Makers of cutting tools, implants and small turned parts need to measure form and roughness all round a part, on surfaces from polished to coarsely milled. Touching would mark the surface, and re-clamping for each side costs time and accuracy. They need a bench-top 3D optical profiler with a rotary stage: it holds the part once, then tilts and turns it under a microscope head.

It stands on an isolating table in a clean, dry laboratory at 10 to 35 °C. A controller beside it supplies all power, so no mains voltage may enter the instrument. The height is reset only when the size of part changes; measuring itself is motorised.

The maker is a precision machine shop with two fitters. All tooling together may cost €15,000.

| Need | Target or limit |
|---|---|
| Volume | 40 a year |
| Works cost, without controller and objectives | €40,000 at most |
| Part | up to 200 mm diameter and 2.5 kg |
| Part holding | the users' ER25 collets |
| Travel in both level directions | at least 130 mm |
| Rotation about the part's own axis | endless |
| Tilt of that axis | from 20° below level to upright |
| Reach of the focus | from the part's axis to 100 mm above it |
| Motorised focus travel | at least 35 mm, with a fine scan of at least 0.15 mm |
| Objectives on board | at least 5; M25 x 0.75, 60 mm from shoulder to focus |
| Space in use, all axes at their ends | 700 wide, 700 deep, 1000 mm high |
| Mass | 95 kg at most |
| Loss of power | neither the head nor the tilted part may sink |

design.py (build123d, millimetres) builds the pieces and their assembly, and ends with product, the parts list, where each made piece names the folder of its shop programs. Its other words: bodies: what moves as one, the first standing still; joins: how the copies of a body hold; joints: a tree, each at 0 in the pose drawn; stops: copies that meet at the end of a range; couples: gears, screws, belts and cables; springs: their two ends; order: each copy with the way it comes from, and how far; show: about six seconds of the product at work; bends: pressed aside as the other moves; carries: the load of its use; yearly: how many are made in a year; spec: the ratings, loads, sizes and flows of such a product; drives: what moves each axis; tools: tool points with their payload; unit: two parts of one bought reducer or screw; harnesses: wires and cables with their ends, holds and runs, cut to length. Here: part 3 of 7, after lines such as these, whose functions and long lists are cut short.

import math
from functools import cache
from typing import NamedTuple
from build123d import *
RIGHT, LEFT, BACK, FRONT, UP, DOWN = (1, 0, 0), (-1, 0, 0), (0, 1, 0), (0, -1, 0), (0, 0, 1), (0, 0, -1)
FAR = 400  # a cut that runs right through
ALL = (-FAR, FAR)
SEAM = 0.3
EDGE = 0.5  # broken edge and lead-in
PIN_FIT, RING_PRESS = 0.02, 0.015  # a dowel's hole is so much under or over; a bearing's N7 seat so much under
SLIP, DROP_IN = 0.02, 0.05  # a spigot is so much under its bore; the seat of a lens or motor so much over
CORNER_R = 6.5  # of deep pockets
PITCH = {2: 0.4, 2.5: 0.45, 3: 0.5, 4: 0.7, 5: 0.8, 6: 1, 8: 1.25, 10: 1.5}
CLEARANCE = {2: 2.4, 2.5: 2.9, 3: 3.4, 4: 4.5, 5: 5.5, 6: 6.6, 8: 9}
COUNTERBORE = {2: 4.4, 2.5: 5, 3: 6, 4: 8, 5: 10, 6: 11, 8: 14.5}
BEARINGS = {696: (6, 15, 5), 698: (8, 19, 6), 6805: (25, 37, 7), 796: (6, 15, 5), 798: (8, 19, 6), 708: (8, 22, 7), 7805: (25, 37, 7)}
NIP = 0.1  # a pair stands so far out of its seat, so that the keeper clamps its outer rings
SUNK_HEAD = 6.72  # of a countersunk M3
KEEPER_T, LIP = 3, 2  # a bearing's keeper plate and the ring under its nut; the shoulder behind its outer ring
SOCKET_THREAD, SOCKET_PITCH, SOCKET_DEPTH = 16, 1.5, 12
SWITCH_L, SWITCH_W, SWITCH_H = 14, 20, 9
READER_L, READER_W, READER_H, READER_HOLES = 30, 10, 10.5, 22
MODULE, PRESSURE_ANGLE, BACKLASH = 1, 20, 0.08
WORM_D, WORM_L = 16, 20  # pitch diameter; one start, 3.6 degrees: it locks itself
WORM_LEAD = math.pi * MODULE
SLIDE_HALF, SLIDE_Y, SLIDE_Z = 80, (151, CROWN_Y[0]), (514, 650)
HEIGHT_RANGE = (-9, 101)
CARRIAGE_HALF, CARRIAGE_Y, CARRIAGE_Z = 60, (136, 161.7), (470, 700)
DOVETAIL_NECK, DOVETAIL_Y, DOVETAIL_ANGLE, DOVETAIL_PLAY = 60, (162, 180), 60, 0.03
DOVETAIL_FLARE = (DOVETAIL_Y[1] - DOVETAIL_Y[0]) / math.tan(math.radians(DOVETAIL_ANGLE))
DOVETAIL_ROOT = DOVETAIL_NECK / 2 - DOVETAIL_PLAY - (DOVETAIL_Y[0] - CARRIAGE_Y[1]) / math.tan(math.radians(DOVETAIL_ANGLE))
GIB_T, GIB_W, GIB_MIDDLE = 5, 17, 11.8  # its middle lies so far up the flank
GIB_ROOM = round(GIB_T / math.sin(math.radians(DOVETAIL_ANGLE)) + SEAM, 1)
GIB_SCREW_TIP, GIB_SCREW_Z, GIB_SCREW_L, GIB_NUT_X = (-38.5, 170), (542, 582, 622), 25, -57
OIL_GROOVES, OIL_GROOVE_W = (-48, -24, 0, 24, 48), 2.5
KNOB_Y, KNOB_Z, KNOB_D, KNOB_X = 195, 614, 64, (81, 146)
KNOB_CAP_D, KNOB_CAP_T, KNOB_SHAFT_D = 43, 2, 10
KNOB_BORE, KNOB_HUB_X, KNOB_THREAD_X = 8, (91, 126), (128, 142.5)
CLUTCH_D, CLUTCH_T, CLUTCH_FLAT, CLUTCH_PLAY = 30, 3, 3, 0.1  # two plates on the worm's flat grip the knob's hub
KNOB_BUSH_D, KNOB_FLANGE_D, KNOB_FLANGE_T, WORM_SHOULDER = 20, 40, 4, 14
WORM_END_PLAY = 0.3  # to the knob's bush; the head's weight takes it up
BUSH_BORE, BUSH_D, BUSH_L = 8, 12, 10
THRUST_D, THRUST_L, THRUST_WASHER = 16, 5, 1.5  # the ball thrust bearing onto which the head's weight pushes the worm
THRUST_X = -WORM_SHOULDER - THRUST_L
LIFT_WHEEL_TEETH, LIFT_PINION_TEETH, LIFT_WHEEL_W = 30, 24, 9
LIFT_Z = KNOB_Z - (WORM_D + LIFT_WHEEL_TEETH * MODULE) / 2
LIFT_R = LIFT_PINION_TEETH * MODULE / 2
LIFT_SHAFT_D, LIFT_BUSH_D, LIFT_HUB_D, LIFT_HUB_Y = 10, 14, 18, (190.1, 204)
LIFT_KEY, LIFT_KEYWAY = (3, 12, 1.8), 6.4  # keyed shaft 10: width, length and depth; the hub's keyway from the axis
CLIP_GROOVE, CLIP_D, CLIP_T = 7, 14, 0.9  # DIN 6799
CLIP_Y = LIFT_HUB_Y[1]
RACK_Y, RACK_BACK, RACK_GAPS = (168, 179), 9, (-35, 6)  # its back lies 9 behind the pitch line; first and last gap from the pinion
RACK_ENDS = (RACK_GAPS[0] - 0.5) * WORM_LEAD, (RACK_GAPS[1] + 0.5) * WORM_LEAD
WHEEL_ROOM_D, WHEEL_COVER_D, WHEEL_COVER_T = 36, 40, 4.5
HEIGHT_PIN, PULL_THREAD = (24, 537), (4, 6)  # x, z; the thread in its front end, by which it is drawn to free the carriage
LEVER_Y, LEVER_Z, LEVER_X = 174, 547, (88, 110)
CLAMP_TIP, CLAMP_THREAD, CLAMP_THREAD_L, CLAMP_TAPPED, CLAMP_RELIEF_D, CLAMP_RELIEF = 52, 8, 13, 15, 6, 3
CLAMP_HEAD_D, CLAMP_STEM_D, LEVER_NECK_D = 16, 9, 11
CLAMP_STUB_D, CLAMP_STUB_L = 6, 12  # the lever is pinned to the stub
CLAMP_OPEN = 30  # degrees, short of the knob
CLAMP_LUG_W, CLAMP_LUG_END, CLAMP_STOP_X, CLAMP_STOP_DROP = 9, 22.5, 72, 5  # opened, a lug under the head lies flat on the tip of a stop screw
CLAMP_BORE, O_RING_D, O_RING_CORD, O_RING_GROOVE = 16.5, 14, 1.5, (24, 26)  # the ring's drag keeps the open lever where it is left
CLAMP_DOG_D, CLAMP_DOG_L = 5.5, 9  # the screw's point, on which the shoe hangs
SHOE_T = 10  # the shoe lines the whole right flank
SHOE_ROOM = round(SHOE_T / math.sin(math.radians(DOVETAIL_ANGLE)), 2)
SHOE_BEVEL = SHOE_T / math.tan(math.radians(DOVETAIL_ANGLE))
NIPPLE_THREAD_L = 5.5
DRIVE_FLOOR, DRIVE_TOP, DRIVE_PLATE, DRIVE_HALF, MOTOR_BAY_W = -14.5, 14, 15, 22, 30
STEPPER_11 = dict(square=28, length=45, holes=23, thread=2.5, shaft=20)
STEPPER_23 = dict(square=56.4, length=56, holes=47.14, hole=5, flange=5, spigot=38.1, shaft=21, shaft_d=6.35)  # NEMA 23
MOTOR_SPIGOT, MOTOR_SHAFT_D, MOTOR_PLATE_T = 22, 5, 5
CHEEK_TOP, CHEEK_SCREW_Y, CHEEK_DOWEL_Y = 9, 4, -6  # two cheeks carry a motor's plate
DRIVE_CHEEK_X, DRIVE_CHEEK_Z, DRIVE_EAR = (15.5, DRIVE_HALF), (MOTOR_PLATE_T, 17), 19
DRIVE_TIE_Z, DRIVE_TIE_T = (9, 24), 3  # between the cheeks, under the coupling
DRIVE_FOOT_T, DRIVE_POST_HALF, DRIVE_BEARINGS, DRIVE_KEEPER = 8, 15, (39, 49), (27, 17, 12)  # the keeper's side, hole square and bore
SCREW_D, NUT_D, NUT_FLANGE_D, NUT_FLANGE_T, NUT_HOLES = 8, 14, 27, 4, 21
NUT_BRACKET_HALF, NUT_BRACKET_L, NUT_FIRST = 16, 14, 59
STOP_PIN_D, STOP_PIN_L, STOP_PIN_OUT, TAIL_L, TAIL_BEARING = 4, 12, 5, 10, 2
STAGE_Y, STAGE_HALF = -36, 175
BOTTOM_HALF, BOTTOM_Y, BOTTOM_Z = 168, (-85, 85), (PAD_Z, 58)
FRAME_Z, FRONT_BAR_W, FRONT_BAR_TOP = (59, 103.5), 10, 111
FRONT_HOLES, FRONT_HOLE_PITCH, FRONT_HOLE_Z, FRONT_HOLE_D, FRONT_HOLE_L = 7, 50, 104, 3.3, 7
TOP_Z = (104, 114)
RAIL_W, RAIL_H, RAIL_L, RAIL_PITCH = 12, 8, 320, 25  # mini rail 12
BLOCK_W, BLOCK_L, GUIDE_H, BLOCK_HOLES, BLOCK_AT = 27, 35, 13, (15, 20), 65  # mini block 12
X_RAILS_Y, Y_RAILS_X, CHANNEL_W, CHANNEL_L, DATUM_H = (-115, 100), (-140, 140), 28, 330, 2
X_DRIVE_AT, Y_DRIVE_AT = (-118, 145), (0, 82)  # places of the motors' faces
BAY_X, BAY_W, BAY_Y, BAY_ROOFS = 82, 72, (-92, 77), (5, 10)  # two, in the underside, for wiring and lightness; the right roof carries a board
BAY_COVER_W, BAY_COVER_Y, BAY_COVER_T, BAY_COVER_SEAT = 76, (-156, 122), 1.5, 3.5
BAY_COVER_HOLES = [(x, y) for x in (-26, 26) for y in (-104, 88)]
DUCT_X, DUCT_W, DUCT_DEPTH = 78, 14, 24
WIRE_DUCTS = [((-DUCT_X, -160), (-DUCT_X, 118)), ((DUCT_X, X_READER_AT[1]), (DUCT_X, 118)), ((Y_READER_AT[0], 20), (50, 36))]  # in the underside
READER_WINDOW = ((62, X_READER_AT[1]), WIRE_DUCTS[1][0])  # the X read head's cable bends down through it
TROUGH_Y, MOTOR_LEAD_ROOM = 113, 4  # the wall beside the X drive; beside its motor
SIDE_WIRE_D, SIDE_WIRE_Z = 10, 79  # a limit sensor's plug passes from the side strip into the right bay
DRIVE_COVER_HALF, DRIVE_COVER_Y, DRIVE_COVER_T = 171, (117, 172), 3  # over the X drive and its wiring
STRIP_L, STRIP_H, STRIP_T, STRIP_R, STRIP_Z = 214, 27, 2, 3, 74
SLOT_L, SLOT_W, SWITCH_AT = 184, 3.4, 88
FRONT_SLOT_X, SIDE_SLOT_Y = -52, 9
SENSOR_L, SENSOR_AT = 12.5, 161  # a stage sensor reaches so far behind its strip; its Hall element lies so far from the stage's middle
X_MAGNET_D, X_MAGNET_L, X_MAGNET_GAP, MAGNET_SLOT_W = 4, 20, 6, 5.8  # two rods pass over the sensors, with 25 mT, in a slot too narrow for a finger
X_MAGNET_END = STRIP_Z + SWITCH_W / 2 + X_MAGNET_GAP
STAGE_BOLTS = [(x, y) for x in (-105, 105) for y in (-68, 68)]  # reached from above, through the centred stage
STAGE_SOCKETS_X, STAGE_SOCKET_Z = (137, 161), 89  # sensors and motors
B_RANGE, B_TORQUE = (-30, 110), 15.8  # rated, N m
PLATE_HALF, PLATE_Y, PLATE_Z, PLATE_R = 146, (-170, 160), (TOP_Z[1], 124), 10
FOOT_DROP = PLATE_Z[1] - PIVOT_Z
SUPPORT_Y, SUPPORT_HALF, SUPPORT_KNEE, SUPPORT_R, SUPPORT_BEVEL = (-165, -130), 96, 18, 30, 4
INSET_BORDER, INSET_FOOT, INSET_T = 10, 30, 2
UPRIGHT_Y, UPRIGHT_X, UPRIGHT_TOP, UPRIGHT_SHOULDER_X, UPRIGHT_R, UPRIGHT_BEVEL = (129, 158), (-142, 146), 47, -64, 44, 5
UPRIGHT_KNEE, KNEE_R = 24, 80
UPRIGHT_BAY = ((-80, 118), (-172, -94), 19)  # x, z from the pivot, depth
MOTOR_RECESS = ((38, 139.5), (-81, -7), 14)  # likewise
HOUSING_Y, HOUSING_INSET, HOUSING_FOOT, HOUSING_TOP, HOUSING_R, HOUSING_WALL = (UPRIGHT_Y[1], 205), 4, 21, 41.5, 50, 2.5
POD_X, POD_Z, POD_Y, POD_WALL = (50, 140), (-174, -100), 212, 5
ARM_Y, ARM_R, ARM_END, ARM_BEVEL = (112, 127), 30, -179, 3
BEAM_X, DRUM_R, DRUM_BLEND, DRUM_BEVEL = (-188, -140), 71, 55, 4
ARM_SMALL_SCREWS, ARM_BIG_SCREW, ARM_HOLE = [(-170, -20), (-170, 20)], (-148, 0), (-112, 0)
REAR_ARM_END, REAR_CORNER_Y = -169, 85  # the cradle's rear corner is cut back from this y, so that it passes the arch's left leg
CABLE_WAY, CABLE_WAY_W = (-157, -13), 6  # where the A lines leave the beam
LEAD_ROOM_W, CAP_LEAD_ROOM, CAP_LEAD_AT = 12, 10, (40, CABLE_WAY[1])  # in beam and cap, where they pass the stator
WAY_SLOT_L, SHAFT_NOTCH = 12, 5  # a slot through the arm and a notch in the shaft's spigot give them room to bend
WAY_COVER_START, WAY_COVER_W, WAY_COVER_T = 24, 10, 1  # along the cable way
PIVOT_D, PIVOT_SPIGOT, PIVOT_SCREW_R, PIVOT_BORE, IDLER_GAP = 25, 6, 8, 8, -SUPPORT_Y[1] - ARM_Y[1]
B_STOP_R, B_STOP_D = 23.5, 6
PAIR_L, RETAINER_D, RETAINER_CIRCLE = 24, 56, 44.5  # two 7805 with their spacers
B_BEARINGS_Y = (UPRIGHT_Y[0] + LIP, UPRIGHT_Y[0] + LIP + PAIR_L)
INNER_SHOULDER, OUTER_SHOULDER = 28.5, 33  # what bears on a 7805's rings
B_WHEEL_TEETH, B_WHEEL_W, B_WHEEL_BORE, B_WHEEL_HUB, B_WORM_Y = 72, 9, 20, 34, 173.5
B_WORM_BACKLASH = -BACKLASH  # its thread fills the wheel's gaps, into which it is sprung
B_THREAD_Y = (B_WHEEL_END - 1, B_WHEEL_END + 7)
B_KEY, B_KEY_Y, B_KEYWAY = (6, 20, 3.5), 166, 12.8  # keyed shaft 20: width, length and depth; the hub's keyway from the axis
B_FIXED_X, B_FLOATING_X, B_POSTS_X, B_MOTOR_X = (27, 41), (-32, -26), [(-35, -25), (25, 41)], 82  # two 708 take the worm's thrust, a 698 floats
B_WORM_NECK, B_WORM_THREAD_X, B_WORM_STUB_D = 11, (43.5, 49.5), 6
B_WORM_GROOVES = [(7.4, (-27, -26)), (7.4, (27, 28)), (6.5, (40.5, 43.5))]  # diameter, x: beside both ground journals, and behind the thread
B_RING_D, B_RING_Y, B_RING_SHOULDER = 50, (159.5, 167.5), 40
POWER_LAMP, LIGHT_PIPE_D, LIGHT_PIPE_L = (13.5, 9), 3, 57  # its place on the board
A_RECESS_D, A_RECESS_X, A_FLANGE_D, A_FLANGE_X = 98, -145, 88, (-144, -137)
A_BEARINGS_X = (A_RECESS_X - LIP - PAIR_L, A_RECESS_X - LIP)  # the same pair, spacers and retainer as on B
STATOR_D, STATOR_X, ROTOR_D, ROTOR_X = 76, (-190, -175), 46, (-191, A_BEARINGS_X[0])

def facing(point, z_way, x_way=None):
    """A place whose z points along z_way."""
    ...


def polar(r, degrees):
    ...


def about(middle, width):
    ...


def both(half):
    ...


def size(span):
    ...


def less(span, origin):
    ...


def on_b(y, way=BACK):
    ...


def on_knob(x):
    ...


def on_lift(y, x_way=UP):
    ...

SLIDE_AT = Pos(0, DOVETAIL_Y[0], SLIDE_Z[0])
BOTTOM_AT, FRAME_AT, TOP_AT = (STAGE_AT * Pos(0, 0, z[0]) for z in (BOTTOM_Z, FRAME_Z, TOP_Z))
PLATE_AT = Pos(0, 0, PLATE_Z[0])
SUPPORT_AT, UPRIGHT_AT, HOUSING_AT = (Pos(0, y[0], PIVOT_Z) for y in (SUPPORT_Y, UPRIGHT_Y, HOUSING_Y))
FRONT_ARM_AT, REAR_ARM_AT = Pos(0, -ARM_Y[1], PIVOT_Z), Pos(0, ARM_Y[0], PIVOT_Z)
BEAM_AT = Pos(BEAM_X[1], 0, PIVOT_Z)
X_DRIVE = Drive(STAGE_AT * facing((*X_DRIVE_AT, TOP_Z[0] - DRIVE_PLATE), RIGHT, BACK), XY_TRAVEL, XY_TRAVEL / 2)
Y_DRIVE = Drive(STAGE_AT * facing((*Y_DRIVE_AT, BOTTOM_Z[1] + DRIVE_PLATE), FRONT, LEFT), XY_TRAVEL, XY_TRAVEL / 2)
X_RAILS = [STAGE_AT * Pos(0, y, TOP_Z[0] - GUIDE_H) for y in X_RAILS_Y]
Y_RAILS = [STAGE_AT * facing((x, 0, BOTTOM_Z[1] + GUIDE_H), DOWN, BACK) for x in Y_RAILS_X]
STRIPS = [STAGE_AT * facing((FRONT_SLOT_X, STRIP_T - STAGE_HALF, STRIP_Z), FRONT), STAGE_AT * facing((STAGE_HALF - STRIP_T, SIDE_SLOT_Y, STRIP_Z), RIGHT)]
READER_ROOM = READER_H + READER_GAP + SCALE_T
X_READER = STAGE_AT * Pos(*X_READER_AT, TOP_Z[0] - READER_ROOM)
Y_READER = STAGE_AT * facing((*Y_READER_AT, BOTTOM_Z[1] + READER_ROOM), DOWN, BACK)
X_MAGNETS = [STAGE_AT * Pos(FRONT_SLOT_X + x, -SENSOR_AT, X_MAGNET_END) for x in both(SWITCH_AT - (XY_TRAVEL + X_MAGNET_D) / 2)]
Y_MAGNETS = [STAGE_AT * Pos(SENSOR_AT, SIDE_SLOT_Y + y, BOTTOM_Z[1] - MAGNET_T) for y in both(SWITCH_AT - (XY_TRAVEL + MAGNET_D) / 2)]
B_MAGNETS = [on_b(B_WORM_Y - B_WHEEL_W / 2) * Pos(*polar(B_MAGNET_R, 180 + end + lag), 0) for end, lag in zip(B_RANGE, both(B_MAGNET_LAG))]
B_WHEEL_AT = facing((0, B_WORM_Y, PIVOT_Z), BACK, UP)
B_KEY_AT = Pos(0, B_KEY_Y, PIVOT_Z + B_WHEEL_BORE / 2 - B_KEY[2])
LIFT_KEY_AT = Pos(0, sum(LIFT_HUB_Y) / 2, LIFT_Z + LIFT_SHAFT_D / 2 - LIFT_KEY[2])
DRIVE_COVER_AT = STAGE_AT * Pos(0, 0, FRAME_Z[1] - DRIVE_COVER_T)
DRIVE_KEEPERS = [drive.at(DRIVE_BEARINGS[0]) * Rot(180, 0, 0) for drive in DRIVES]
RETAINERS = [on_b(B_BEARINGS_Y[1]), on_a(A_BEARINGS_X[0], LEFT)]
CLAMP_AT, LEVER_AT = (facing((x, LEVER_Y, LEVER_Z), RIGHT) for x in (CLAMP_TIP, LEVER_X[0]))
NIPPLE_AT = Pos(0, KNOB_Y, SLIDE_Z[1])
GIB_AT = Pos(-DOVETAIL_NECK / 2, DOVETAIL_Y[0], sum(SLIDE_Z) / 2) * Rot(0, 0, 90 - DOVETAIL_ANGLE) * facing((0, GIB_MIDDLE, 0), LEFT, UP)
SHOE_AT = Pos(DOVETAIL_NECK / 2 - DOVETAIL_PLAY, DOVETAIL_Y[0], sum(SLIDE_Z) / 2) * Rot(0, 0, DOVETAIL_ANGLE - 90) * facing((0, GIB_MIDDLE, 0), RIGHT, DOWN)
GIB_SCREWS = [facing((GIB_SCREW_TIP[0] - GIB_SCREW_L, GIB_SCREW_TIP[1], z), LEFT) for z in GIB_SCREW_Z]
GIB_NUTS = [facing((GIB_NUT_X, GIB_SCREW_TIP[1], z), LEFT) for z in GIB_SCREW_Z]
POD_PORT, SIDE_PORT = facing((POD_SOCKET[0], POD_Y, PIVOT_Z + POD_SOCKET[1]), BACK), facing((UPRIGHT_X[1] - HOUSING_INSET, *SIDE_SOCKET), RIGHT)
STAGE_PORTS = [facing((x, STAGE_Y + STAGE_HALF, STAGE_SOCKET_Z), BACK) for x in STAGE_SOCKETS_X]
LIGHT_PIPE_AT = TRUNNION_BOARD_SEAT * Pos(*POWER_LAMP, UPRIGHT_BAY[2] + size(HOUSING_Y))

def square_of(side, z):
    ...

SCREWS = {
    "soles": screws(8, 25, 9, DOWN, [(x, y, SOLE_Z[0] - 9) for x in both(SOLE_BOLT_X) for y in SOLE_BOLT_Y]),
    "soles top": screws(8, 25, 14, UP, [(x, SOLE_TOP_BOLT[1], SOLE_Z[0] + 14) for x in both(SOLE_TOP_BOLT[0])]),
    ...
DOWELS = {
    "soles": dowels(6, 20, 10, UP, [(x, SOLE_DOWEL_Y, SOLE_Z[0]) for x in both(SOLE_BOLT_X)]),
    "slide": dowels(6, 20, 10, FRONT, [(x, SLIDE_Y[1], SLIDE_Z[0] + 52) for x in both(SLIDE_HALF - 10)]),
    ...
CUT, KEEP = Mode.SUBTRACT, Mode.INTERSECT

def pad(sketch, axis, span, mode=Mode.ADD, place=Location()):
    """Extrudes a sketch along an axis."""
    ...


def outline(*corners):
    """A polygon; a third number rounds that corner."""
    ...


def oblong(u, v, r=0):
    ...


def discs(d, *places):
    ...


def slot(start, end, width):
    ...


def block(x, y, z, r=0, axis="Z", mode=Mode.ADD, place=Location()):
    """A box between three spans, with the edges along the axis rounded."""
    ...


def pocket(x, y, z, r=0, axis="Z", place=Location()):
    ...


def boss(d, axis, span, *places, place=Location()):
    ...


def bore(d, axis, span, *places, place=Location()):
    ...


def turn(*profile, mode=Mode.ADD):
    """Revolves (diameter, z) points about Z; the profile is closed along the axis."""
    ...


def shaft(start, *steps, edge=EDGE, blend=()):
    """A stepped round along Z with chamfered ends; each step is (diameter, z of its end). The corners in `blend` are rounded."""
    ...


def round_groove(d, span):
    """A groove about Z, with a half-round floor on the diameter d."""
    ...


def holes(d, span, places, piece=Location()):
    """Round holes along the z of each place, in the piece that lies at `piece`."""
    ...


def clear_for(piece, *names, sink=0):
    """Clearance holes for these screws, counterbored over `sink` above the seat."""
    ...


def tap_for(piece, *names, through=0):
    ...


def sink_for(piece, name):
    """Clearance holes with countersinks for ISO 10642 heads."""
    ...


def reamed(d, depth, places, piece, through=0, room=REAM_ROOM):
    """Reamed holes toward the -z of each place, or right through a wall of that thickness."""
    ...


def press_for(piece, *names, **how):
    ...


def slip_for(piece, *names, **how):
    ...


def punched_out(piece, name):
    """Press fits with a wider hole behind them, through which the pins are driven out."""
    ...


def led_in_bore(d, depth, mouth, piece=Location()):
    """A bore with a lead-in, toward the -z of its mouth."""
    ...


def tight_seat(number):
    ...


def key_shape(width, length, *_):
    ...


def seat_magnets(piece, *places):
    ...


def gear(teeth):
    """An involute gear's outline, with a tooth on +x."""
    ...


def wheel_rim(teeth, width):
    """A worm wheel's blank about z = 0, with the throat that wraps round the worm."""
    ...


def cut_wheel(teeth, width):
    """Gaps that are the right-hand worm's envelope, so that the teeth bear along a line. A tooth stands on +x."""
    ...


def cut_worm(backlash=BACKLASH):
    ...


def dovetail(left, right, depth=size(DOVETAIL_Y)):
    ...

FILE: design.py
def make_slide_block():
    y, floor, lever = less(SLIDE_Y, DOVETAIL_Y[0]), size(DOVETAIL_Y), facing((SLIDE_HALF, LEVER_Y, LEVER_Z), RIGHT)
    with BuildPart() as slide:
        block(both(SLIDE_HALF), y, (0, size(SLIDE_Z)))
        chamfer(slide.edges().filter_by(Axis.Y), 1.5)
        chamfer(slide.edges().filter_by(Plane.XZ), 1.5)
        pocket(both(CARRIAGE_HALF + EDGE), (y[0], 0), ALL)
        pad(dovetail(-DOVETAIL_NECK / 2 - GIB_ROOM, DOVETAIL_NECK / 2 + SHOE_ROOM), "Z", ALL, CUT)
        pad(slot(*[(HEIGHT_PIN[0], HEIGHT_PIN[1] - SLIDE_Z[0] + end + inward) for end, inward in zip(HEIGHT_RANGE, (0.25, -0.25))], 6.5), "Y", (floor, floor + 4.5), CUT)
        led_in_bore(KNOB_BUSH_D, SLIDE_HALF + WORM_SHOULDER, on_knob(SLIDE_HALF), SLIDE_AT)
        holes(THRUST_D + 0.1, (0, THRUST_L), [on_knob(THRUST_X)], SLIDE_AT)
        reamed(BUSH_D, BUSH_L, [on_knob(THRUST_X)], SLIDE_AT)
        led_in_bore(WHEEL_COVER_D, WHEEL_COVER_T, on_lift(SLIDE_Y[1]), SLIDE_AT)
        holes(WHEEL_ROOM_D, (BUSH_L, FAR), [on_lift(DOVETAIL_Y[1])], SLIDE_AT)
        holes(LIFT_BUSH_D, (0, BUSH_L), [on_lift(DOVETAIL_Y[1])], SLIDE_AT)
        holes(CLAMP_THREAD, (-CLAMP_DOG_L, CLAMP_TAPPED), [CLAMP_AT], SLIDE_AT)
        led_in_bore(CLAMP_BORE, SLIDE_HALF - CLAMP_TIP - CLAMP_TAPPED, lever, SLIDE_AT)
        tap_for(SLIDE_AT, "clamp stop", through=CLAMP_HEAD_D)
        holes(6 - PITCH[6], (KNOB_Z - SLIDE_Z[1], 0), [NIPPLE_AT], SLIDE_AT)  # leads grease to the worm
        holes(6, (-NIPPLE_THREAD_L - 2, 0), [NIPPLE_AT], SLIDE_AT)
        holes(5, (-GIB_SCREW_L, 0), GIB_SCREWS, SLIDE_AT)
        holes(13, (0, SLIDE_HALF), GIB_NUTS, SLIDE_AT)  # room for a box spanner
        clear_for(SLIDE_AT, "slide", "clamp stop", sink=size(SLIDE_Y))
        tap_for(SLIDE_AT, "knob bush")
        slip_for(SLIDE_AT, "slide")
    return slide.part


def make_slide_carriage():
    y, z = less(CARRIAGE_Y, DOVETAIL_Y[0]), less(CARRIAGE_Z, SLIDE_Z[0])
    with BuildPart() as carriage:
        block(both(CARRIAGE_HALF), y, z, 4, "Y")
        pad(Pos(0, y[1]) * dovetail(*both(DOVETAIL_ROOT), size(DOVETAIL_Y) - DOVETAIL_PLAY - y[1]), "Z", z)
        for side in (-1, 1):  # lands on the dovetail's edges
            pocket((side * (DOVETAIL_NECK / 2 + round(DOVETAIL_FLARE) - EDGE), side * FAR), (0, FAR), ALL)
        pocket((-LIFT_R - RACK_BACK, LIFT_R + 3), (RACK_Y[0] - DOVETAIL_Y[0], FAR), ALL)
        punched_out(SLIDE_AT, "height stop")
        press_for(SLIDE_AT, "head")
        clear_for(SLIDE_AT, "rack", "head", sink=size(CARRIAGE_Y) - 10)
    return carriage.part


def make_gib():
    """z = 0 is the running face."""
    with BuildPart() as gib:
        block(both(size(SLIDE_Z) / 2), both(GIB_W / 2), (0, GIB_T))
        for x in OIL_GROOVES:
            pad(slot((x - 8, -4), (x + 8, 4), OIL_GROOVE_W), "Z", (0, EDGE), CUT)
        holes(5.1, (-GIB_SCREW_L, 0), GIB_SCREWS, GIB_AT)
    return gib.part


def rack_blank():
    """Teeth toward +x; the origin lies on the pitch line, in the gap that the pinion stands in."""
    with BuildPart() as blank:
        block((-RACK_BACK, MODULE), (0, size(RACK_Y)), RACK_ENDS)
        tap_for(Pos(-LIFT_R, RACK_Y[0], LIFT_Z), "rack", through=size(RACK_Y))
    return blank.part


def make_rack():
    slope = math.tan(math.radians(PRESSURE_ANGLE))
    flank = [(rise, WORM_LEAD / 4 + BACKLASH / 2 + rise * slope) for rise in (MODULE, -1.25 * MODULE)]
    gap = outline(*[(x, -z) for x, z in flank], *flank[::-1])
    with BuildSketch() as gaps, Locations([(0, k * WORM_LEAD) for k in range(RACK_GAPS[0], RACK_GAPS[1] + 1)]):
        add(gap)
    with BuildPart() as rack:
        add(rack_blank())
        pad(gaps.sketch, "Y", ALL, CUT)
    return rack.part


def make_lift_pinion():
    """z = 0 is the dovetail's floor."""
    groove, end = less((CLIP_Y, SLIDE_Y[1]), DOVETAIL_Y[1])
    with BuildPart() as pinion:
        shaft(-2, (LIFT_SHAFT_D - 0.03, end - EDGE))
        pad(gear(LIFT_PINION_TEETH), "Z", (-size(RACK_Y), -0.1))
        pad(discs(CLIP_D) - discs(CLIP_GROOVE), "Z", (groove, groove + CLIP_T + 0.05), CUT)
        pad(key_shape(*LIFT_KEY), "Z", (0, LIFT_KEY[0]), CUT, on_lift(DOVETAIL_Y[1]).inverse() * LIFT_KEY_AT)
    return pinion.part


def lift_wheel_blank():
    with BuildPart() as blank:
        add(wheel_rim(LIFT_WHEEL_TEETH, LIFT_WHEEL_W))
        boss(LIFT_HUB_D, "Z", less(LIFT_HUB_Y, KNOB_Y))
        bore(LIFT_SHAFT_D, "Z", ALL)
    return blank.part


def make_lift_wheel():
    with BuildPart() as wheel:
        add(lift_wheel_blank())
        pocket((0, LIFT_KEYWAY), both(LIFT_KEY[0] / 2), ALL)  # keyed hub 10
        cut_wheel(LIFT_WHEEL_TEETH, LIFT_WHEEL_W)
    return wheel.part


def make_wheel_cover():
    with BuildPart() as cover:
        shaft(0, (WHEEL_COVER_D + 0.04, WHEEL_COVER_T))
        led_in_bore(LIFT_SHAFT_D, WHEEL_COVER_T, Rot(180, 0, 0))
    return cover.part


def make_knob_worm():
    shoulder, step = WORM_SHOULDER - WORM_END_PLAY, KNOB_HUB_X[0] - CLUTCH_T
    with BuildPart() as worm:
        shaft(1 + THRUST_X - BUSH_L, (BUSH_BORE - 0.04, -WORM_SHOULDER), (13, -WORM_L / 2), (WORM_D + 2 * MODULE, WORM_L / 2), (13, shoulder),
              (KNOB_SHAFT_D - 0.04, step), (KNOB_BORE - SLIP, KNOB_THREAD_X[1]))
        pocket(ALL, (CLUTCH_FLAT, FAR), (step, FAR))
        cut_worm()
    return worm.part


def make_knob_bush():
    with BuildPart() as bush:
        shaft(WORM_SHOULDER - SLIDE_HALF, (KNOB_BUSH_D - 0.03, 0), (KNOB_FLANGE_D, KNOB_FLANGE_T))
        bore(KNOB_SHAFT_D, "Z", ALL)
        clear_for(on_knob(SLIDE_HALF), "knob bush")
    return bush.part


def make_knob():
    length, hub = size(KNOB_X), less(KNOB_HUB_X, KNOB_X[0])
    with BuildPart() as knob:
        turn((KNOB_D, 0, 1), (KNOB_D, length, 3))
        bore(KNOB_FLANGE_D + 4, "Z", (0, hub[0]))
        bore(KNOB_BORE, "Z", ALL)
        bore(KNOB_CAP_D + 0.2, "Z", (length - KNOB_CAP_T, length))
        bore(KNOB_CAP_D - 7, "Z", (hub[1], length))
    return knob.part


def make_clutch_plate():
    """Lifting the head takes 0.4 N m. The nut is set so that the knob slips at 0.9, which spares teeth and key at a stop or with the slide clamped."""
    with BuildPart() as plate:
        boss(CLUTCH_D, "Z", (0, CLUTCH_T))
        pad(discs(KNOB_BORE + 2 * CLUTCH_PLAY) & oblong(ALL, (-FAR, CLUTCH_FLAT + CLUTCH_PLAY)), "Z", ALL, CUT)
    return plate.part


def make_knob_cap():
    with BuildPart() as cap:
        boss(KNOB_CAP_D, "Z", (0, KNOB_CAP_T))
        bore(4, "Z", ALL, (8, -10))  # to lever it out
    return cap.part


def make_clamp_shoe():
    """z = 0 is the running face. Where the carriage has risen past the screw, the shoe's top end props on the block, and it clamps as a lever."""
    edge = GIB_W / 2
    with BuildPart() as shoe:
        pad(outline((-edge, 0), (edge, 0), (edge, SHOE_T), (SHOE_BEVEL - edge, SHOE_T)), "X", both(size(SLIDE_Z) / 2))
        holes(CLAMP_DOG_D + 0.1, (-CLAMP_DOG_L, 0), [CLAMP_AT], SHOE_AT)
    return shoe.part


def make_clamp_screw():
    """z = 0 is the start of its thread. The point is dressed at fitting, so that the tight lever lies level."""
    shoulder, hub, pin = CLAMP_THREAD_L + CLAMP_RELIEF, LEVER_X[0] - CLAMP_TIP, DOWELS["lever"]
    with BuildPart() as screw:
        shaft(-CLAMP_DOG_L, (CLAMP_DOG_D, 0), (CLAMP_THREAD, CLAMP_THREAD_L), (CLAMP_RELIEF_D, shoulder), (CLAMP_HEAD_D, SLIDE_HALF - CLAMP_TIP), (CLAMP_STEM_D, hub),
              (CLAMP_STUB_D - SLIP, hub + CLAMP_STUB_L), blend=[(CLAMP_DOG_D, 0)])
        pad(discs(CLAMP_BORE) - discs(O_RING_D), "Z", O_RING_GROOVE, CUT)
        pad(discs(CLAMP_HEAD_D) - slot((0, 0), polar(CLAMP_HEAD_D, -90 - CLAMP_OPEN), CLAMP_LUG_W), "Z", (shoulder, CLAMP_LUG_END), CUT)
        holes(pin.d - PIN_FIT, ALL, pin.seats, CLAMP_AT)
    return screw.part


# ======== Screw drives
def make_motor_bracket():
    """The bearing seat and the cheeks' dowel holes are cut in one set-up, from the motor's end."""
    post, gap, top = (DRIVE_BEARINGS[0] + NIP, DRIVE_BEARINGS[1] + LIP), both(DRIVE_CHEEK_X[0]), DRIVE_FLOOR + DRIVE_FOOT_T
    with BuildPart() as bracket:
        block(both(DRIVE_HALF), (DRIVE_FLOOR, top), (MOTOR_PLATE_T, post[1]))
        block(both(DRIVE_POST_HALF), (top, DRIVE_TOP), post)
        block(both(DRIVE_HALF), (top, CHEEK_TOP), DRIVE_CHEEK_Z)
        pocket(gap, (DRIVE_FLOOR + DRIVE_TIE_T, FAR), (0, post[0]), 1.75, "Y")
        for window in ((0, DRIVE_TIE_Z[0]), (DRIVE_TIE_Z[1], post[0])):  # for the heads of the motor's screws, and for the keeper
            pocket(gap, ALL, window, 1.75, "Y")
        bore(BEARINGS[796][1] - 2, "Z", post)
        led_in_bore(tight_seat(796), size(DRIVE_BEARINGS), DRIVE_KEEPERS[0], X_DRIVE.place)
        clear_for(X_DRIVE.place, "x bracket")
        tap_for(X_DRIVE.place, "x keeper", through=size(post) + NIP)
        tap_for(X_DRIVE.place, "x cheeks")
        press_for(X_DRIVE.place, "x cheeks")
    return bracket.part


def make_feed_motor_plate():
    """It is screwed to its motor on the bench, and then dowelled to the cheeks; z = 0 is the motor's face."""
    top = STEPPER_11["square"] / 2
    side = [(DRIVE_HALF, -top, 1), (DRIVE_HALF, CHEEK_TOP, 1), (top + 1, CHEEK_TOP, 2.75), (top + 1, top, 1)]
    with BuildPart() as plate:
        pad(outline(*side, *[(-x, *rest) for x, *rest in side[::-1]]), "Z", (0, MOTOR_PLATE_T))
        bore(MOTOR_SPIGOT + DROP_IN, "Z", ALL)  # NEMA 11 mount
        clear_for(X_DRIVE.place, "x motor", "x cheeks", sink=MOTOR_PLATE_T)
        slip_for(X_DRIVE.place, "x cheeks", through=MOTOR_PLATE_T)
    return plate.part


def keeper(side, square, hole):
    """A plate that holds a pair of outer rings against their shoulder."""
    with BuildPart() as plate:
        block(both(side / 2), both(side / 2), (0, KEEPER_T), 3)
        bore(hole, "Z", ALL)
        with Locations(square_of(square, KEEPER_T)):
            CounterSinkHole(CLEARANCE[3] / 2, SUNK_HEAD / 2, KEEPER_T, 90)
    return plate.part


def make_drive_keeper():
    return keeper(*DRIVE_KEEPER)


def make_nut_bracket():
    with BuildPart() as bracket:
        block(both(NUT_BRACKET_HALF), (DRIVE_FLOOR + 1.5, DRIVE_PLATE), (0, NUT_BRACKET_L), 1)
        led_in_bore(NUT_D + 0.25, NUT_BRACKET_L, Rot(180, 0, 0))
        tap_for(X_DRIVE.at(X_DRIVE.nut), "x nut", through=NUT_BRACKET_L)
        tap_for(Y_DRIVE.at(Y_DRIVE.nut), "y plate")
    return bracket.part


def make_tail_block():
    with BuildPart() as tail:
        block(both(DRIVE_HALF - 2), (DRIVE_FLOOR, DRIVE_FLOOR + DRIVE_FOOT_T), (0, TAIL_L), 2, "Y")
        block(both(11), (DRIVE_FLOOR, 11), (0, TAIL_L))
        bore(BEARINGS[696][1] - 2, "Z", ALL)
        led_in_bore(BEARINGS[696][1], TAIL_BEARING + BEARINGS[696][2] + SEAM, Rot(180, 0, 0))  # H7: the bearing floats in it
        clear_for(X_DRIVE.at(X_DRIVE.tail), "x tail")
    return tail.part


def seat_drive(piece, name, through=0):
    tap_for(piece, f"{name} bracket", f"{name} tail", through=through)
    tap_for(piece, f"{name} reader")
    press_for(piece, f"{name} stops")


# ======== XY stage
def make_bottom_plate():
    with BuildPart() as plate:
        block(both(BOTTOM_HALF), BOTTOM_Y, (0, size(BOTTOM_Z)), 4)
        clear_for(BOTTOM_AT, "y blocks", "y plate", "stage", sink=size(BOTTOM_Z))
        slip_for(BOTTOM_AT, "stage", through=size(BOTTOM_Z))
        seat_magnets(BOTTOM_AT, *Y_MAGNETS)
    return plate.part


def drive_bay(drive, motor_end, tail_end):
    """The room for a screw drive, across its y."""
    wide, narrow, ends = DRIVE_HALF + 1, MOTOR_BAY_W / 2, (-9, drive.tail + TAIL_L + 4)
    with BuildSketch() as bay:
        add(oblong(both(wide), ends, CORNER_R))
        add(oblong(both(narrow), (-motor_end, tail_end), CORNER_R))
    return bay.sketch


def bay_cover_outline(gap=0.0):
    return oblong(both(BAY_COVER_W / 2 + gap), (BAY_COVER_Y[0] - gap, BAY_COVER_Y[1] + gap), 8 + gap)


def drive_cover_outline(gap=0.0):
    return oblong(both(DRIVE_COVER_HALF + gap), (DRIVE_COVER_Y[0] - gap, DRIVE_COVER_Y[1] + gap), 6 + gap)

def make_stage_frame():
    height, here = size(FRAME_Z), FRAME_AT.inverse()
    front, bar, motor_end = -STAGE_HALF, FRONT_BAR_TOP - FRAME_Z[0], STEPPER_11["length"] + 5
    x_floor, y_floor = TOP_Z[0] - DRIVE_PLATE + DRIVE_FLOOR - FRAME_Z[0], BOTTOM_Z[1] + DRIVE_PLATE - DRIVE_FLOOR - FRAME_Z[0]
    with BuildPart() as frame:
        pad(outline((front, 0), (STAGE_HALF, 0), (STAGE_HALF, height), (front + FRONT_BAR_W, height), (front + FRONT_BAR_W, bar), (front, bar)), "X", both(STAGE_HALF))
        chamfer([*frame.faces().sort_by(Axis.Y)[0].edges(), *frame.edges().filter_by(Axis.Z).group_by(Axis.Y)[-1]], 1.5)
        for rail in X_RAILS + Y_RAILS:
            pocket(both(CHANNEL_L / 2), both(CHANNEL_W / 2), (DATUM_H, GUIDE_H), CORNER_R, place=here * rail)
            pocket(both(CHANNEL_L / 2), (-RAIL_W / 2, RAIL_W / 2 + EDGE), (0, DATUM_H), 4.5, place=here * rail)  # the rail lies against one shoulder
        for rail in X_RAILS:  # level with the rail the channel runs out, so that the top plate pushes a finger off and has no edge to shear it on
            pocket(ALL, both(CHANNEL_W / 2), (RAIL_H, GUIDE_H), place=here * rail)
        bore(FRONT_HOLE_D, "Y", (front, front + FRONT_HOLE_L), *[((k - FRONT_HOLES // 2) * FRONT_HOLE_PITCH, FRONT_HOLE_Z - FRAME_Z[0]) for k in range(FRONT_HOLES)])
        pad(drive_bay(X_DRIVE, motor_end, STAGE_SOCKETS_X[1] + SOCKET_THREAD / 2 - X_DRIVE_AT[0]), "Y", (DRIVE_FLOOR, DRIVE_PLATE), CUT, here * X_DRIVE.place)
        pad(drive_bay(Y_DRIVE, motor_end, Y_DRIVE.tail), "Y", (DRIVE_FLOOR, DRIVE_PLATE), CUT, here * Y_DRIVE.place)
        pocket(both(Y_RAILS_X[1] - 5), (TROUGH_Y, X_DRIVE_AT[1]), (x_floor, height), CORNER_R)
        pocket((-motor_end, 0), (-MOTOR_BAY_W / 2 - MOTOR_LEAD_ROOM, 0), (x_floor, height), CORNER_R, place=Pos(X_DRIVE_AT))
        pad(drive_cover_outline(EDGE), "Z", (height - DRIVE_COVER_T, height), CUT)
        for x, roof in zip(both(BAY_X), BAY_ROOFS):
            pocket(about(x, BAY_W), BAY_Y, (0, height - roof), 10)
            pad(Pos(x, 0) * bay_cover_outline(EDGE), "Z", (0, BAY_COVER_SEAT), CUT)
        for duct in WIRE_DUCTS:
            pad(slot(*duct, DUCT_W), "Z", (0, DUCT_DEPTH), CUT)
        pad(slot(*READER_WINDOW, DUCT_W), "Z", ALL, CUT)
        bore(COUNTERBORE[5], "Z", ALL, *STAGE_BOLTS)
        pad(slot(*[(FRONT_SLOT_X + x, -SENSOR_AT) for x in both(SWITCH_AT)], MAGNET_SLOT_W), "Z", (X_MAGNET_END - EDGE - FRAME_Z[0], height), CUT)
        bore(SIDE_WIRE_D, "X", (BAY_X, STAGE_HALF), (SIDE_SLOT_Y, SIDE_WIRE_Z - FRAME_Z[0]))
        for reader in (X_READER, Y_READER):
            pocket(both(READER_L / 2 + 8), both(READER_W / 2 + 2), (0, READER_ROOM), CORNER_R, place=here * reader)
        for strip in STRIPS:
            pocket(both(STRIP_L / 2 + SEAM), (-STRIP_H, STRIP_H / 2 + SEAM), (0, STRIP_T), STRIP_R + SEAM, place=here * strip)
            pocket(both(SWITCH_AT + SWITCH_L / 2 + 4), both(SWITCH_W / 2 + SEAM), (-SENSOR_L - EDGE, 0), 4.5, place=here * strip)
        tap_for(FRAME_AT, "x rails", "y rails", "strip 1", "strip 2", "bay covers", "drive cover")
        tap_for(FRAME_AT, "stage board", through=BAY_ROOFS[1])
        seat_drive(FRAME_AT, "x", through=x_floor)
        seat_drive(FRAME_AT, "y", through=height - y_floor)
        holes(SOCKET_THREAD, (X_DRIVE_AT[1] - STAGE_HALF, 0), STAGE_PORTS, FRAME_AT)
    return frame.part


def make_bay_cover():
    """It carries the leads, clear of the bottom plate."""
    with BuildPart() as cover:
        pad(bay_cover_outline(), "Z", (0, BAY_COVER_T))
        bore(CLEARANCE[3], "Z", ALL, *BAY_COVER_HOLES)
        bore(COUNTERBORE[5], "Z", ALL, *[(x - math.copysign(BAY_X, x), y) for x, y in STAGE_BOLTS])
    return cover.part


def make_drive_cover():
    """It keeps fingers from the coupling and the leads when the top plate has run aside."""
    motor, nut = (-STEPPER_11["length"] - 1, MOTOR_PLATE_T + 4), (DRIVE_BEARINGS[0] - KEEPER_T - 1, X_DRIVE.tail - 2)
    with BuildPart() as cover:
        pad(drive_cover_outline(), "Z", (0, DRIVE_COVER_T))
        for window in (motor, nut):
            pocket(window, both(NUT_BRACKET_HALF + 1), ALL, 1.5, place=Pos(X_DRIVE_AT))
        sink_for(DRIVE_COVER_AT, "drive cover")
    return cover.part


def make_top_plate():
    with BuildPart() as plate:
        block(both(STAGE_HALF), (FRONT_BAR_W + EDGE - STAGE_HALF, STAGE_HALF), (0, size(TOP_Z)), 3)
        chamfer(plate.edges().group_by(Axis.Z)[-1], 2)
        clear_for(TOP_AT, "x blocks", "x plate", sink=size(TOP_Z))
        tap_for(TOP_AT, "trunnion", through=size(TOP_Z))
        press_for(TOP_AT, "trunnion")
        holes(X_MAGNET_D + 0.1, (0, X_MAGNET_L), X_MAGNETS, TOP_AT)
        bore(COUNTERBORE[5], "Z", ALL, *STAGE_BOLTS)
    return plate.part


def make_switch_strip():
    with BuildPart() as strip:
        block(both(STRIP_L / 2), both(STRIP_H / 2), (0, STRIP_T), STRIP_R)
        pad(slot((-SLOT_L / 2, 0), (SLOT_L / 2, 0), SLOT_W), "Z", ALL, CUT)
        clear_for(STRIPS[0], "strip 1")
    return strip.part


# ======== Trunnion, drawn about the B axis
def make_trunnion_plate():
    with BuildPart() as plate:
        x, y = both(PLATE_HALF), PLATE_Y
        pad(outline((x[0], y[0], PLATE_R), (x[1], y[0], PLATE_R), (x[1], y[1], 2), (x[0], y[1], 2)), "Z", (0, size(PLATE_Z)))
        clear_for(PLATE_AT, "trunnion", "support", "upright", sink=size(PLATE_Z))
        slip_for(PLATE_AT, "trunnion")
        slip_for(PLATE_AT, "support", "upright", through=size(PLATE_Z))
    return plate.part


def support_flank(inset, z):
    """Half the support's width at z, `inset` inside its sloping flank."""
    knee = Vector(SUPPORT_HALF, FOOT_DROP + SUPPORT_KNEE)
    lean = math.atan2(knee.X, -knee.Y) - math.asin(SUPPORT_R / knee.length)
    return (SUPPORT_R - inset) / math.cos(lean) - z * math.tan(lean)


def support_apex(inset):
    return 0, support_flank(inset, 0) / (support_flank(inset, 0) - support_flank(inset, 1)), SUPPORT_R - inset


def inset_outline(shrink=0.0):
    inset, z = INSET_BORDER + shrink, FOOT_DROP + INSET_FOOT + shrink
    return outline((-support_flank(inset, z), z, CORNER_R), (support_flank(inset, z), z, CORNER_R), support_apex(inset))


def make_front_support():
    thickness, knee = size(SUPPORT_Y), FOOT_DROP + SUPPORT_KNEE
    width = BEARINGS[6805][2]
    with BuildPart() as support:
        pad(outline((-SUPPORT_HALF, FOOT_DROP), (SUPPORT_HALF, FOOT_DROP), (SUPPORT_HALF, knee, KNEE_R), support_apex(0), (-SUPPORT_HALF, knee, KNEE_R)), "Y", (0, thickness))
        chamfer(support.faces().sort_by(Axis.Y)[0].edges().sort_by(Axis.Z)[1:], SUPPORT_BEVEL)
        pad(inset_outline(-0.2), "Y", (0, INSET_T), CUT)
        pad(inset_outline(6), "Y", (0, 20), CUT)  # hollow behind the inset
        led_in_bore(BEARINGS[6805][1], width + EDGE, on_b(SUPPORT_Y[1]), SUPPORT_AT)  # H7: the bearing floats in it
        bore(OUTER_SHOULDER, "Y", (thickness - width - 2, thickness))
        tap_for(SUPPORT_AT, "support")
        press_for(SUPPORT_AT, "support")
    return support.part


def make_support_inset():
    with BuildPart() as inset:
        pad(inset_outline(), "Z", (0, INSET_T))
    return inset.part


def upright_outline():
    left, right = UPRIGHT_X
    return outline((left, FOOT_DROP), (right, FOOT_DROP), (right, UPRIGHT_TOP, UPRIGHT_R), (UPRIGHT_SHOULDER_X, UPRIGHT_TOP, UPRIGHT_R), (left, FOOT_DROP + UPRIGHT_KNEE, KNEE_R))


def make_upright():
    thickness = size(UPRIGHT_Y)
    with BuildPart() as upright:
        pad(upright_outline(), "Y", (0, thickness))
        chamfer(upright.faces().sort_by(Axis.Y)[0].edges().sort_by(Axis.Z)[1:], UPRIGHT_BEVEL)
        for x, z, depth in (UPRIGHT_BAY, MOTOR_RECESS):
            pocket(x, (thickness - depth, thickness), z, 8.5, "Y")
        bore(OUTER_SHOULDER, "Y", ALL)
        led_in_bore(tight_seat(7805), PAIR_L, RETAINERS[0], UPRIGHT_AT)
        bore(RETAINER_D + EDGE, "Y", (B_BEARINGS_Y[1] - NIP - UPRIGHT_Y[0], thickness))
        with BuildSketch(Plane.XZ):  # the stop pin's groove
            with BuildLine():
                spare = math.degrees(0.25 / B_STOP_R)
                path = CenterArc((0, 0), B_STOP_R, B_RANGE[0] + spare, size(B_RANGE) - 2 * spare)
            SlotArc(path, B_STOP_D + 0.5)
        extrude(amount=-5, mode=CUT)
        tap_for(UPRIGHT_AT, "upright", "worm bracket", "housing", "reader block", "b switch", "trunnion board", "b retainer", "upright clip", "trunnion earth")
        press_for(UPRIGHT_AT, "upright")
    return upright.part


def make_outer_spacer():
    _, outside, width = BEARINGS[7805]
    return round_part(outside - 0.2, PAIR_L - 2 * width, OUTER_SHOULDER)


def make_inner_spacer():
    """Ground to one length with the outer one, so that the matched bearings keep their preload."""
    inside, _, width = BEARINGS[7805]
    return round_part(INNER_SHOULDER, PAIR_L - 2 * width, inside + 0.2)


def make_bearing_retainer():
    with BuildPart() as retainer:
        boss(RETAINER_D, "Z", (0, KEEPER_T))
        bore(OUTER_SHOULDER, "Z", ALL)
        sink_for(RETAINERS[0], "b retainer")
    return retainer.part


def housing_outline(wall):
    inset, bottom = HOUSING_INSET + wall, FOOT_DROP + HOUSING_FOOT + wall
    left, right, top = UPRIGHT_X[0] + 1.4 * inset + 3, UPRIGHT_X[1] - inset, HOUSING_TOP - wall
    return outline((left, bottom, 9 - wall), (right, bottom, 9 - wall), (right, top, HOUSING_R - wall), (UPRIGHT_SHOULDER_X + 0.7 * inset, top, UPRIGHT_R - inset))


def make_drive_housing():
    depth, pod, wall = size(HOUSING_Y), POD_Y - HOUSING_Y[0], HOUSING_WALL
    with BuildPart() as housing:
        pad(housing_outline(0), "Y", (0, depth))
        fillet(housing.faces().sort_by(Axis.Y)[-1].edges(), 5)
        block(POD_X, (depth - 10, pod), POD_Z, 12, "Y")
        fillet(housing.faces().sort_by(Axis.Y)[-1].edges(), 3)
        pad(housing_outline(wall), "Y", (0, depth - wall), CUT)
        pocket((POD_X[0] + wall, POD_X[1] - wall), (0, pod - POD_WALL), (POD_Z[0] + wall, POD_Z[1] - wall), 12 - wall, "Y")
        for seat in SCREWS["housing"].seats:
            boss(13, "Z", (-4, depth - 5), place=HOUSING_AT.inverse() * seat)
        clear_for(HOUSING_AT, "housing", sink=pod)
        boss(LIGHT_PIPE_D + 2 * wall, "Z", (-9, -wall), place=HOUSING_AT.inverse() * LIGHT_PIPE_AT)
        holes(LIGHT_PIPE_D + 0.1, ALL, [LIGHT_PIPE_AT], HOUSING_AT)
        holes(SOCKET_THREAD + EDGE, (-SOCKET_DEPTH, 0), [POD_PORT, SIDE_PORT], HOUSING_AT)
    return housing.part


def arm_blank(end):
    with BuildPart() as arm:
        boss(2 * ARM_R, "Y", (0, size(ARM_Y)))
        block((end, 0), (0, size(ARM_Y)), both(ARM_R))
        chamfer([edge for edge in arm.edges().filter_by(Plane.XZ) if edge.center().X > end + 1], ARM_BEVEL)
    return arm.part


def make_front_arm():
    with BuildPart() as arm:
        add(arm_blank(ARM_END))
        bore(PIVOT_D, "Y", (0, PIVOT_SPIGOT))
        bore(3, "Y", (0, 6), ARM_HOLE)
        clear_for(FRONT_ARM_AT, "front arm small", "front arm big", "front pivot", sink=size(ARM_Y))
        slip_for(FRONT_ARM_AT, "front arm")
    return arm.part


def way_cover_outline(gap=0.0):
    return slot(Vector(CABLE_WAY).normalized() * WAY_COVER_START, CABLE_WAY, WAY_COVER_W + 2 * gap)


def make_way_cover():
    with BuildPart() as cover:
        pad(way_cover_outline(), "Z", (0, WAY_COVER_T))
    return cover.part


def make_rear_arm():
    thickness = size(ARM_Y)
    with BuildPart() as arm:
        add(arm_blank(REAR_ARM_END))
        bore(PIVOT_D, "Y", (thickness - PIVOT_SPIGOT, thickness))
        pad(slot((0, 0), CABLE_WAY, CABLE_WAY_W), "Y", (4, thickness), CUT)
        pad(way_cover_outline(SEAM), "Y", (thickness - WAY_COVER_T, thickness), CUT)
        pad(slot(Vector(CABLE_WAY) - Vector(CABLE_WAY).normalized() * WAY_SLOT_L, CABLE_WAY, CABLE_WAY_W), "Y", ALL, CUT)
        clear_for(REAR_ARM_AT, "rear arm small", "rear arm big", "rear pivot", sink=thickness)
        press_for(REAR_ARM_AT, "b stop", "b shaft")
        slip_for(REAR_ARM_AT, "rear arm")
    return arm.part


def make_cradle_beam():
    """x = 0 is the face toward the chuck. The seats of both bearings and of the stator are bored in one set-up, from behind."""
    face = BEAM_X[1]
    with BuildPart() as beam:
        with BuildSketch(Plane.YZ) as section:
            Rectangle(2 * ARM_Y[0], 2 * ARM_R)
            Circle(DRUM_R)
            fillet([corner for corner in section.vertices() if abs(corner.X) < DRUM_R], DRUM_BLEND)
        extrude(amount=-size(BEAM_X))
        chamfer([edge for edge in beam.faces().sort_by(Axis.X)[-1].edges() if abs(edge.center().Y) < ARM_Y[0] - 1], DRUM_BEVEL)
        chamfer(beam.faces().sort_by(Axis.X)[0].edges().filter_by(Axis.Z), ARM_END - BEAM_X[0])
        pad(outline((-size(BEAM_X), REAR_CORNER_Y), (REAR_ARM_END - face, ARM_Y[0]), (-size(BEAM_X), ARM_Y[0])), "Z", ALL, CUT)
        bore(OUTER_SHOULDER, "X", ALL)
        bore(A_RECESS_D, "X", (A_RECESS_X - face, 0))
        led_in_bore(tight_seat(7805), PAIR_L, RETAINERS[1], BEAM_AT)
        bore(STATOR_D - 6, "X", (-FAR, A_BEARINGS_X[0] + NIP - face))
        bore(STATOR_D + DROP_IN, "X", (-FAR, STATOR_X[1] - face))
        pad(slot((STATOR_D / 2 - 3, CABLE_WAY[1]), (STATOR_D / 2 + 6, CABLE_WAY[1]), LEAD_ROOM_W), "X", (-FAR, CABLE_WAY[0] + 5 - face), CUT)  # room for the leads
        bore(CABLE_WAY_W + 1, "Y", (STATOR_D / 2, FAR), (CABLE_WAY[0] - face, CABLE_WAY[1]))
        tap_for(BEAM_AT, "front arm small", "front arm big", "rear arm small", "rear arm big", "a cap", "a retainer")
        press_for(BEAM_AT, "front arm", "rear arm")
    return beam.part


def make_idler_shaft():
    """z = 0 is the arm's outer face."""
    inside, _, width = BEARINGS[6805]
    with BuildPart() as idler:
        shaft(-PIVOT_SPIGOT, (PIVOT_D - SLIP, 0), (INNER_SHOULDER, IDLER_GAP), (inside, IDLER_GAP + width + 1))
        tap_for(on_b(-ARM_Y[1], FRONT), "front pivot")
    return idler.part


def make_b_shaft():
    """z = 0 is the arm's outer face."""
    here, start = on_b(ARM_Y[1]), ARM_Y[1]
    with BuildPart() as pivot:
        shaft(-PIVOT_SPIGOT, (PIVOT_D - SLIP, 0), (INNER_SHOULDER, B_BEARINGS_Y[0] - start), (BEARINGS[7805][0], B_BEARINGS_Y[1] - start - EDGE), (B_WHEEL_BORE - SLIP, B_THREAD_Y[1] - start))
        bore(PIVOT_BORE, "Z", ALL)
        pocket((-FAR, 0), both(CABLE_WAY_W / 2), (-FAR, SHAFT_NOTCH - PIVOT_SPIGOT))
        pad(key_shape(*B_KEY), "Z", (0, B_KEY[0]), CUT, here.inverse() * B_KEY_AT)
        tap_for(here, "rear pivot")
        slip_for(here, "b shaft")
    return pivot.part


def b_wheel_blank():
    start, hub, shoulder = (y - B_WORM_Y for y in (B_BEARINGS_Y[1], UPRIGHT_Y[1] + 1, B_RING_Y[1]))
    with BuildPart() as blank:
        add(wheel_rim(B_WHEEL_TEETH, B_WHEEL_W))
        boss(B_RING_SHOULDER, "Z", (shoulder, 0))
        boss(B_WHEEL_HUB, "Z", (hub, shoulder))
        boss(INNER_SHOULDER, "Z", (start, hub))
        led_in_bore(B_WHEEL_BORE, FAR, facing((0, 0, start), DOWN))
        seat_magnets(B_WHEEL_AT, *B_MAGNETS)
        tap_for(B_WHEEL_AT, "wheel clip", through=B_WHEEL_W)
    return blank.part


def make_b_wheel():
    with BuildPart() as wheel:
        add(b_wheel_blank())
        pocket((0, B_KEYWAY), both(B_KEY[0] / 2), ALL)  # keyed hub 20
        cut_wheel(B_WHEEL_TEETH, B_WHEEL_W)
    return wheel.part


def make_b_worm():
    journal = BEARINGS[708][0]
    with BuildPart() as worm:
        shaft(B_FLOATING_X[0] - 1, (journal, B_FLOATING_X[1]), (B_WORM_NECK, -WORM_L / 2), (WORM_D + 2 * MODULE, WORM_L / 2), (B_WORM_NECK, B_FIXED_X[0]),
              (journal, B_WORM_THREAD_X[1]), (B_WORM_STUB_D, B_MOTOR_X - STEPPER_23["shaft"] - 2),
              edge=0.7, blend=[*[(B_WORM_NECK, z) for z in both(WORM_L / 2)], (B_WORM_STUB_D, B_WORM_THREAD_X[1])])
        for d, span in B_WORM_GROOVES:
            round_groove(d, span)
        cut_worm(B_WORM_BACKLASH)
    return worm.part
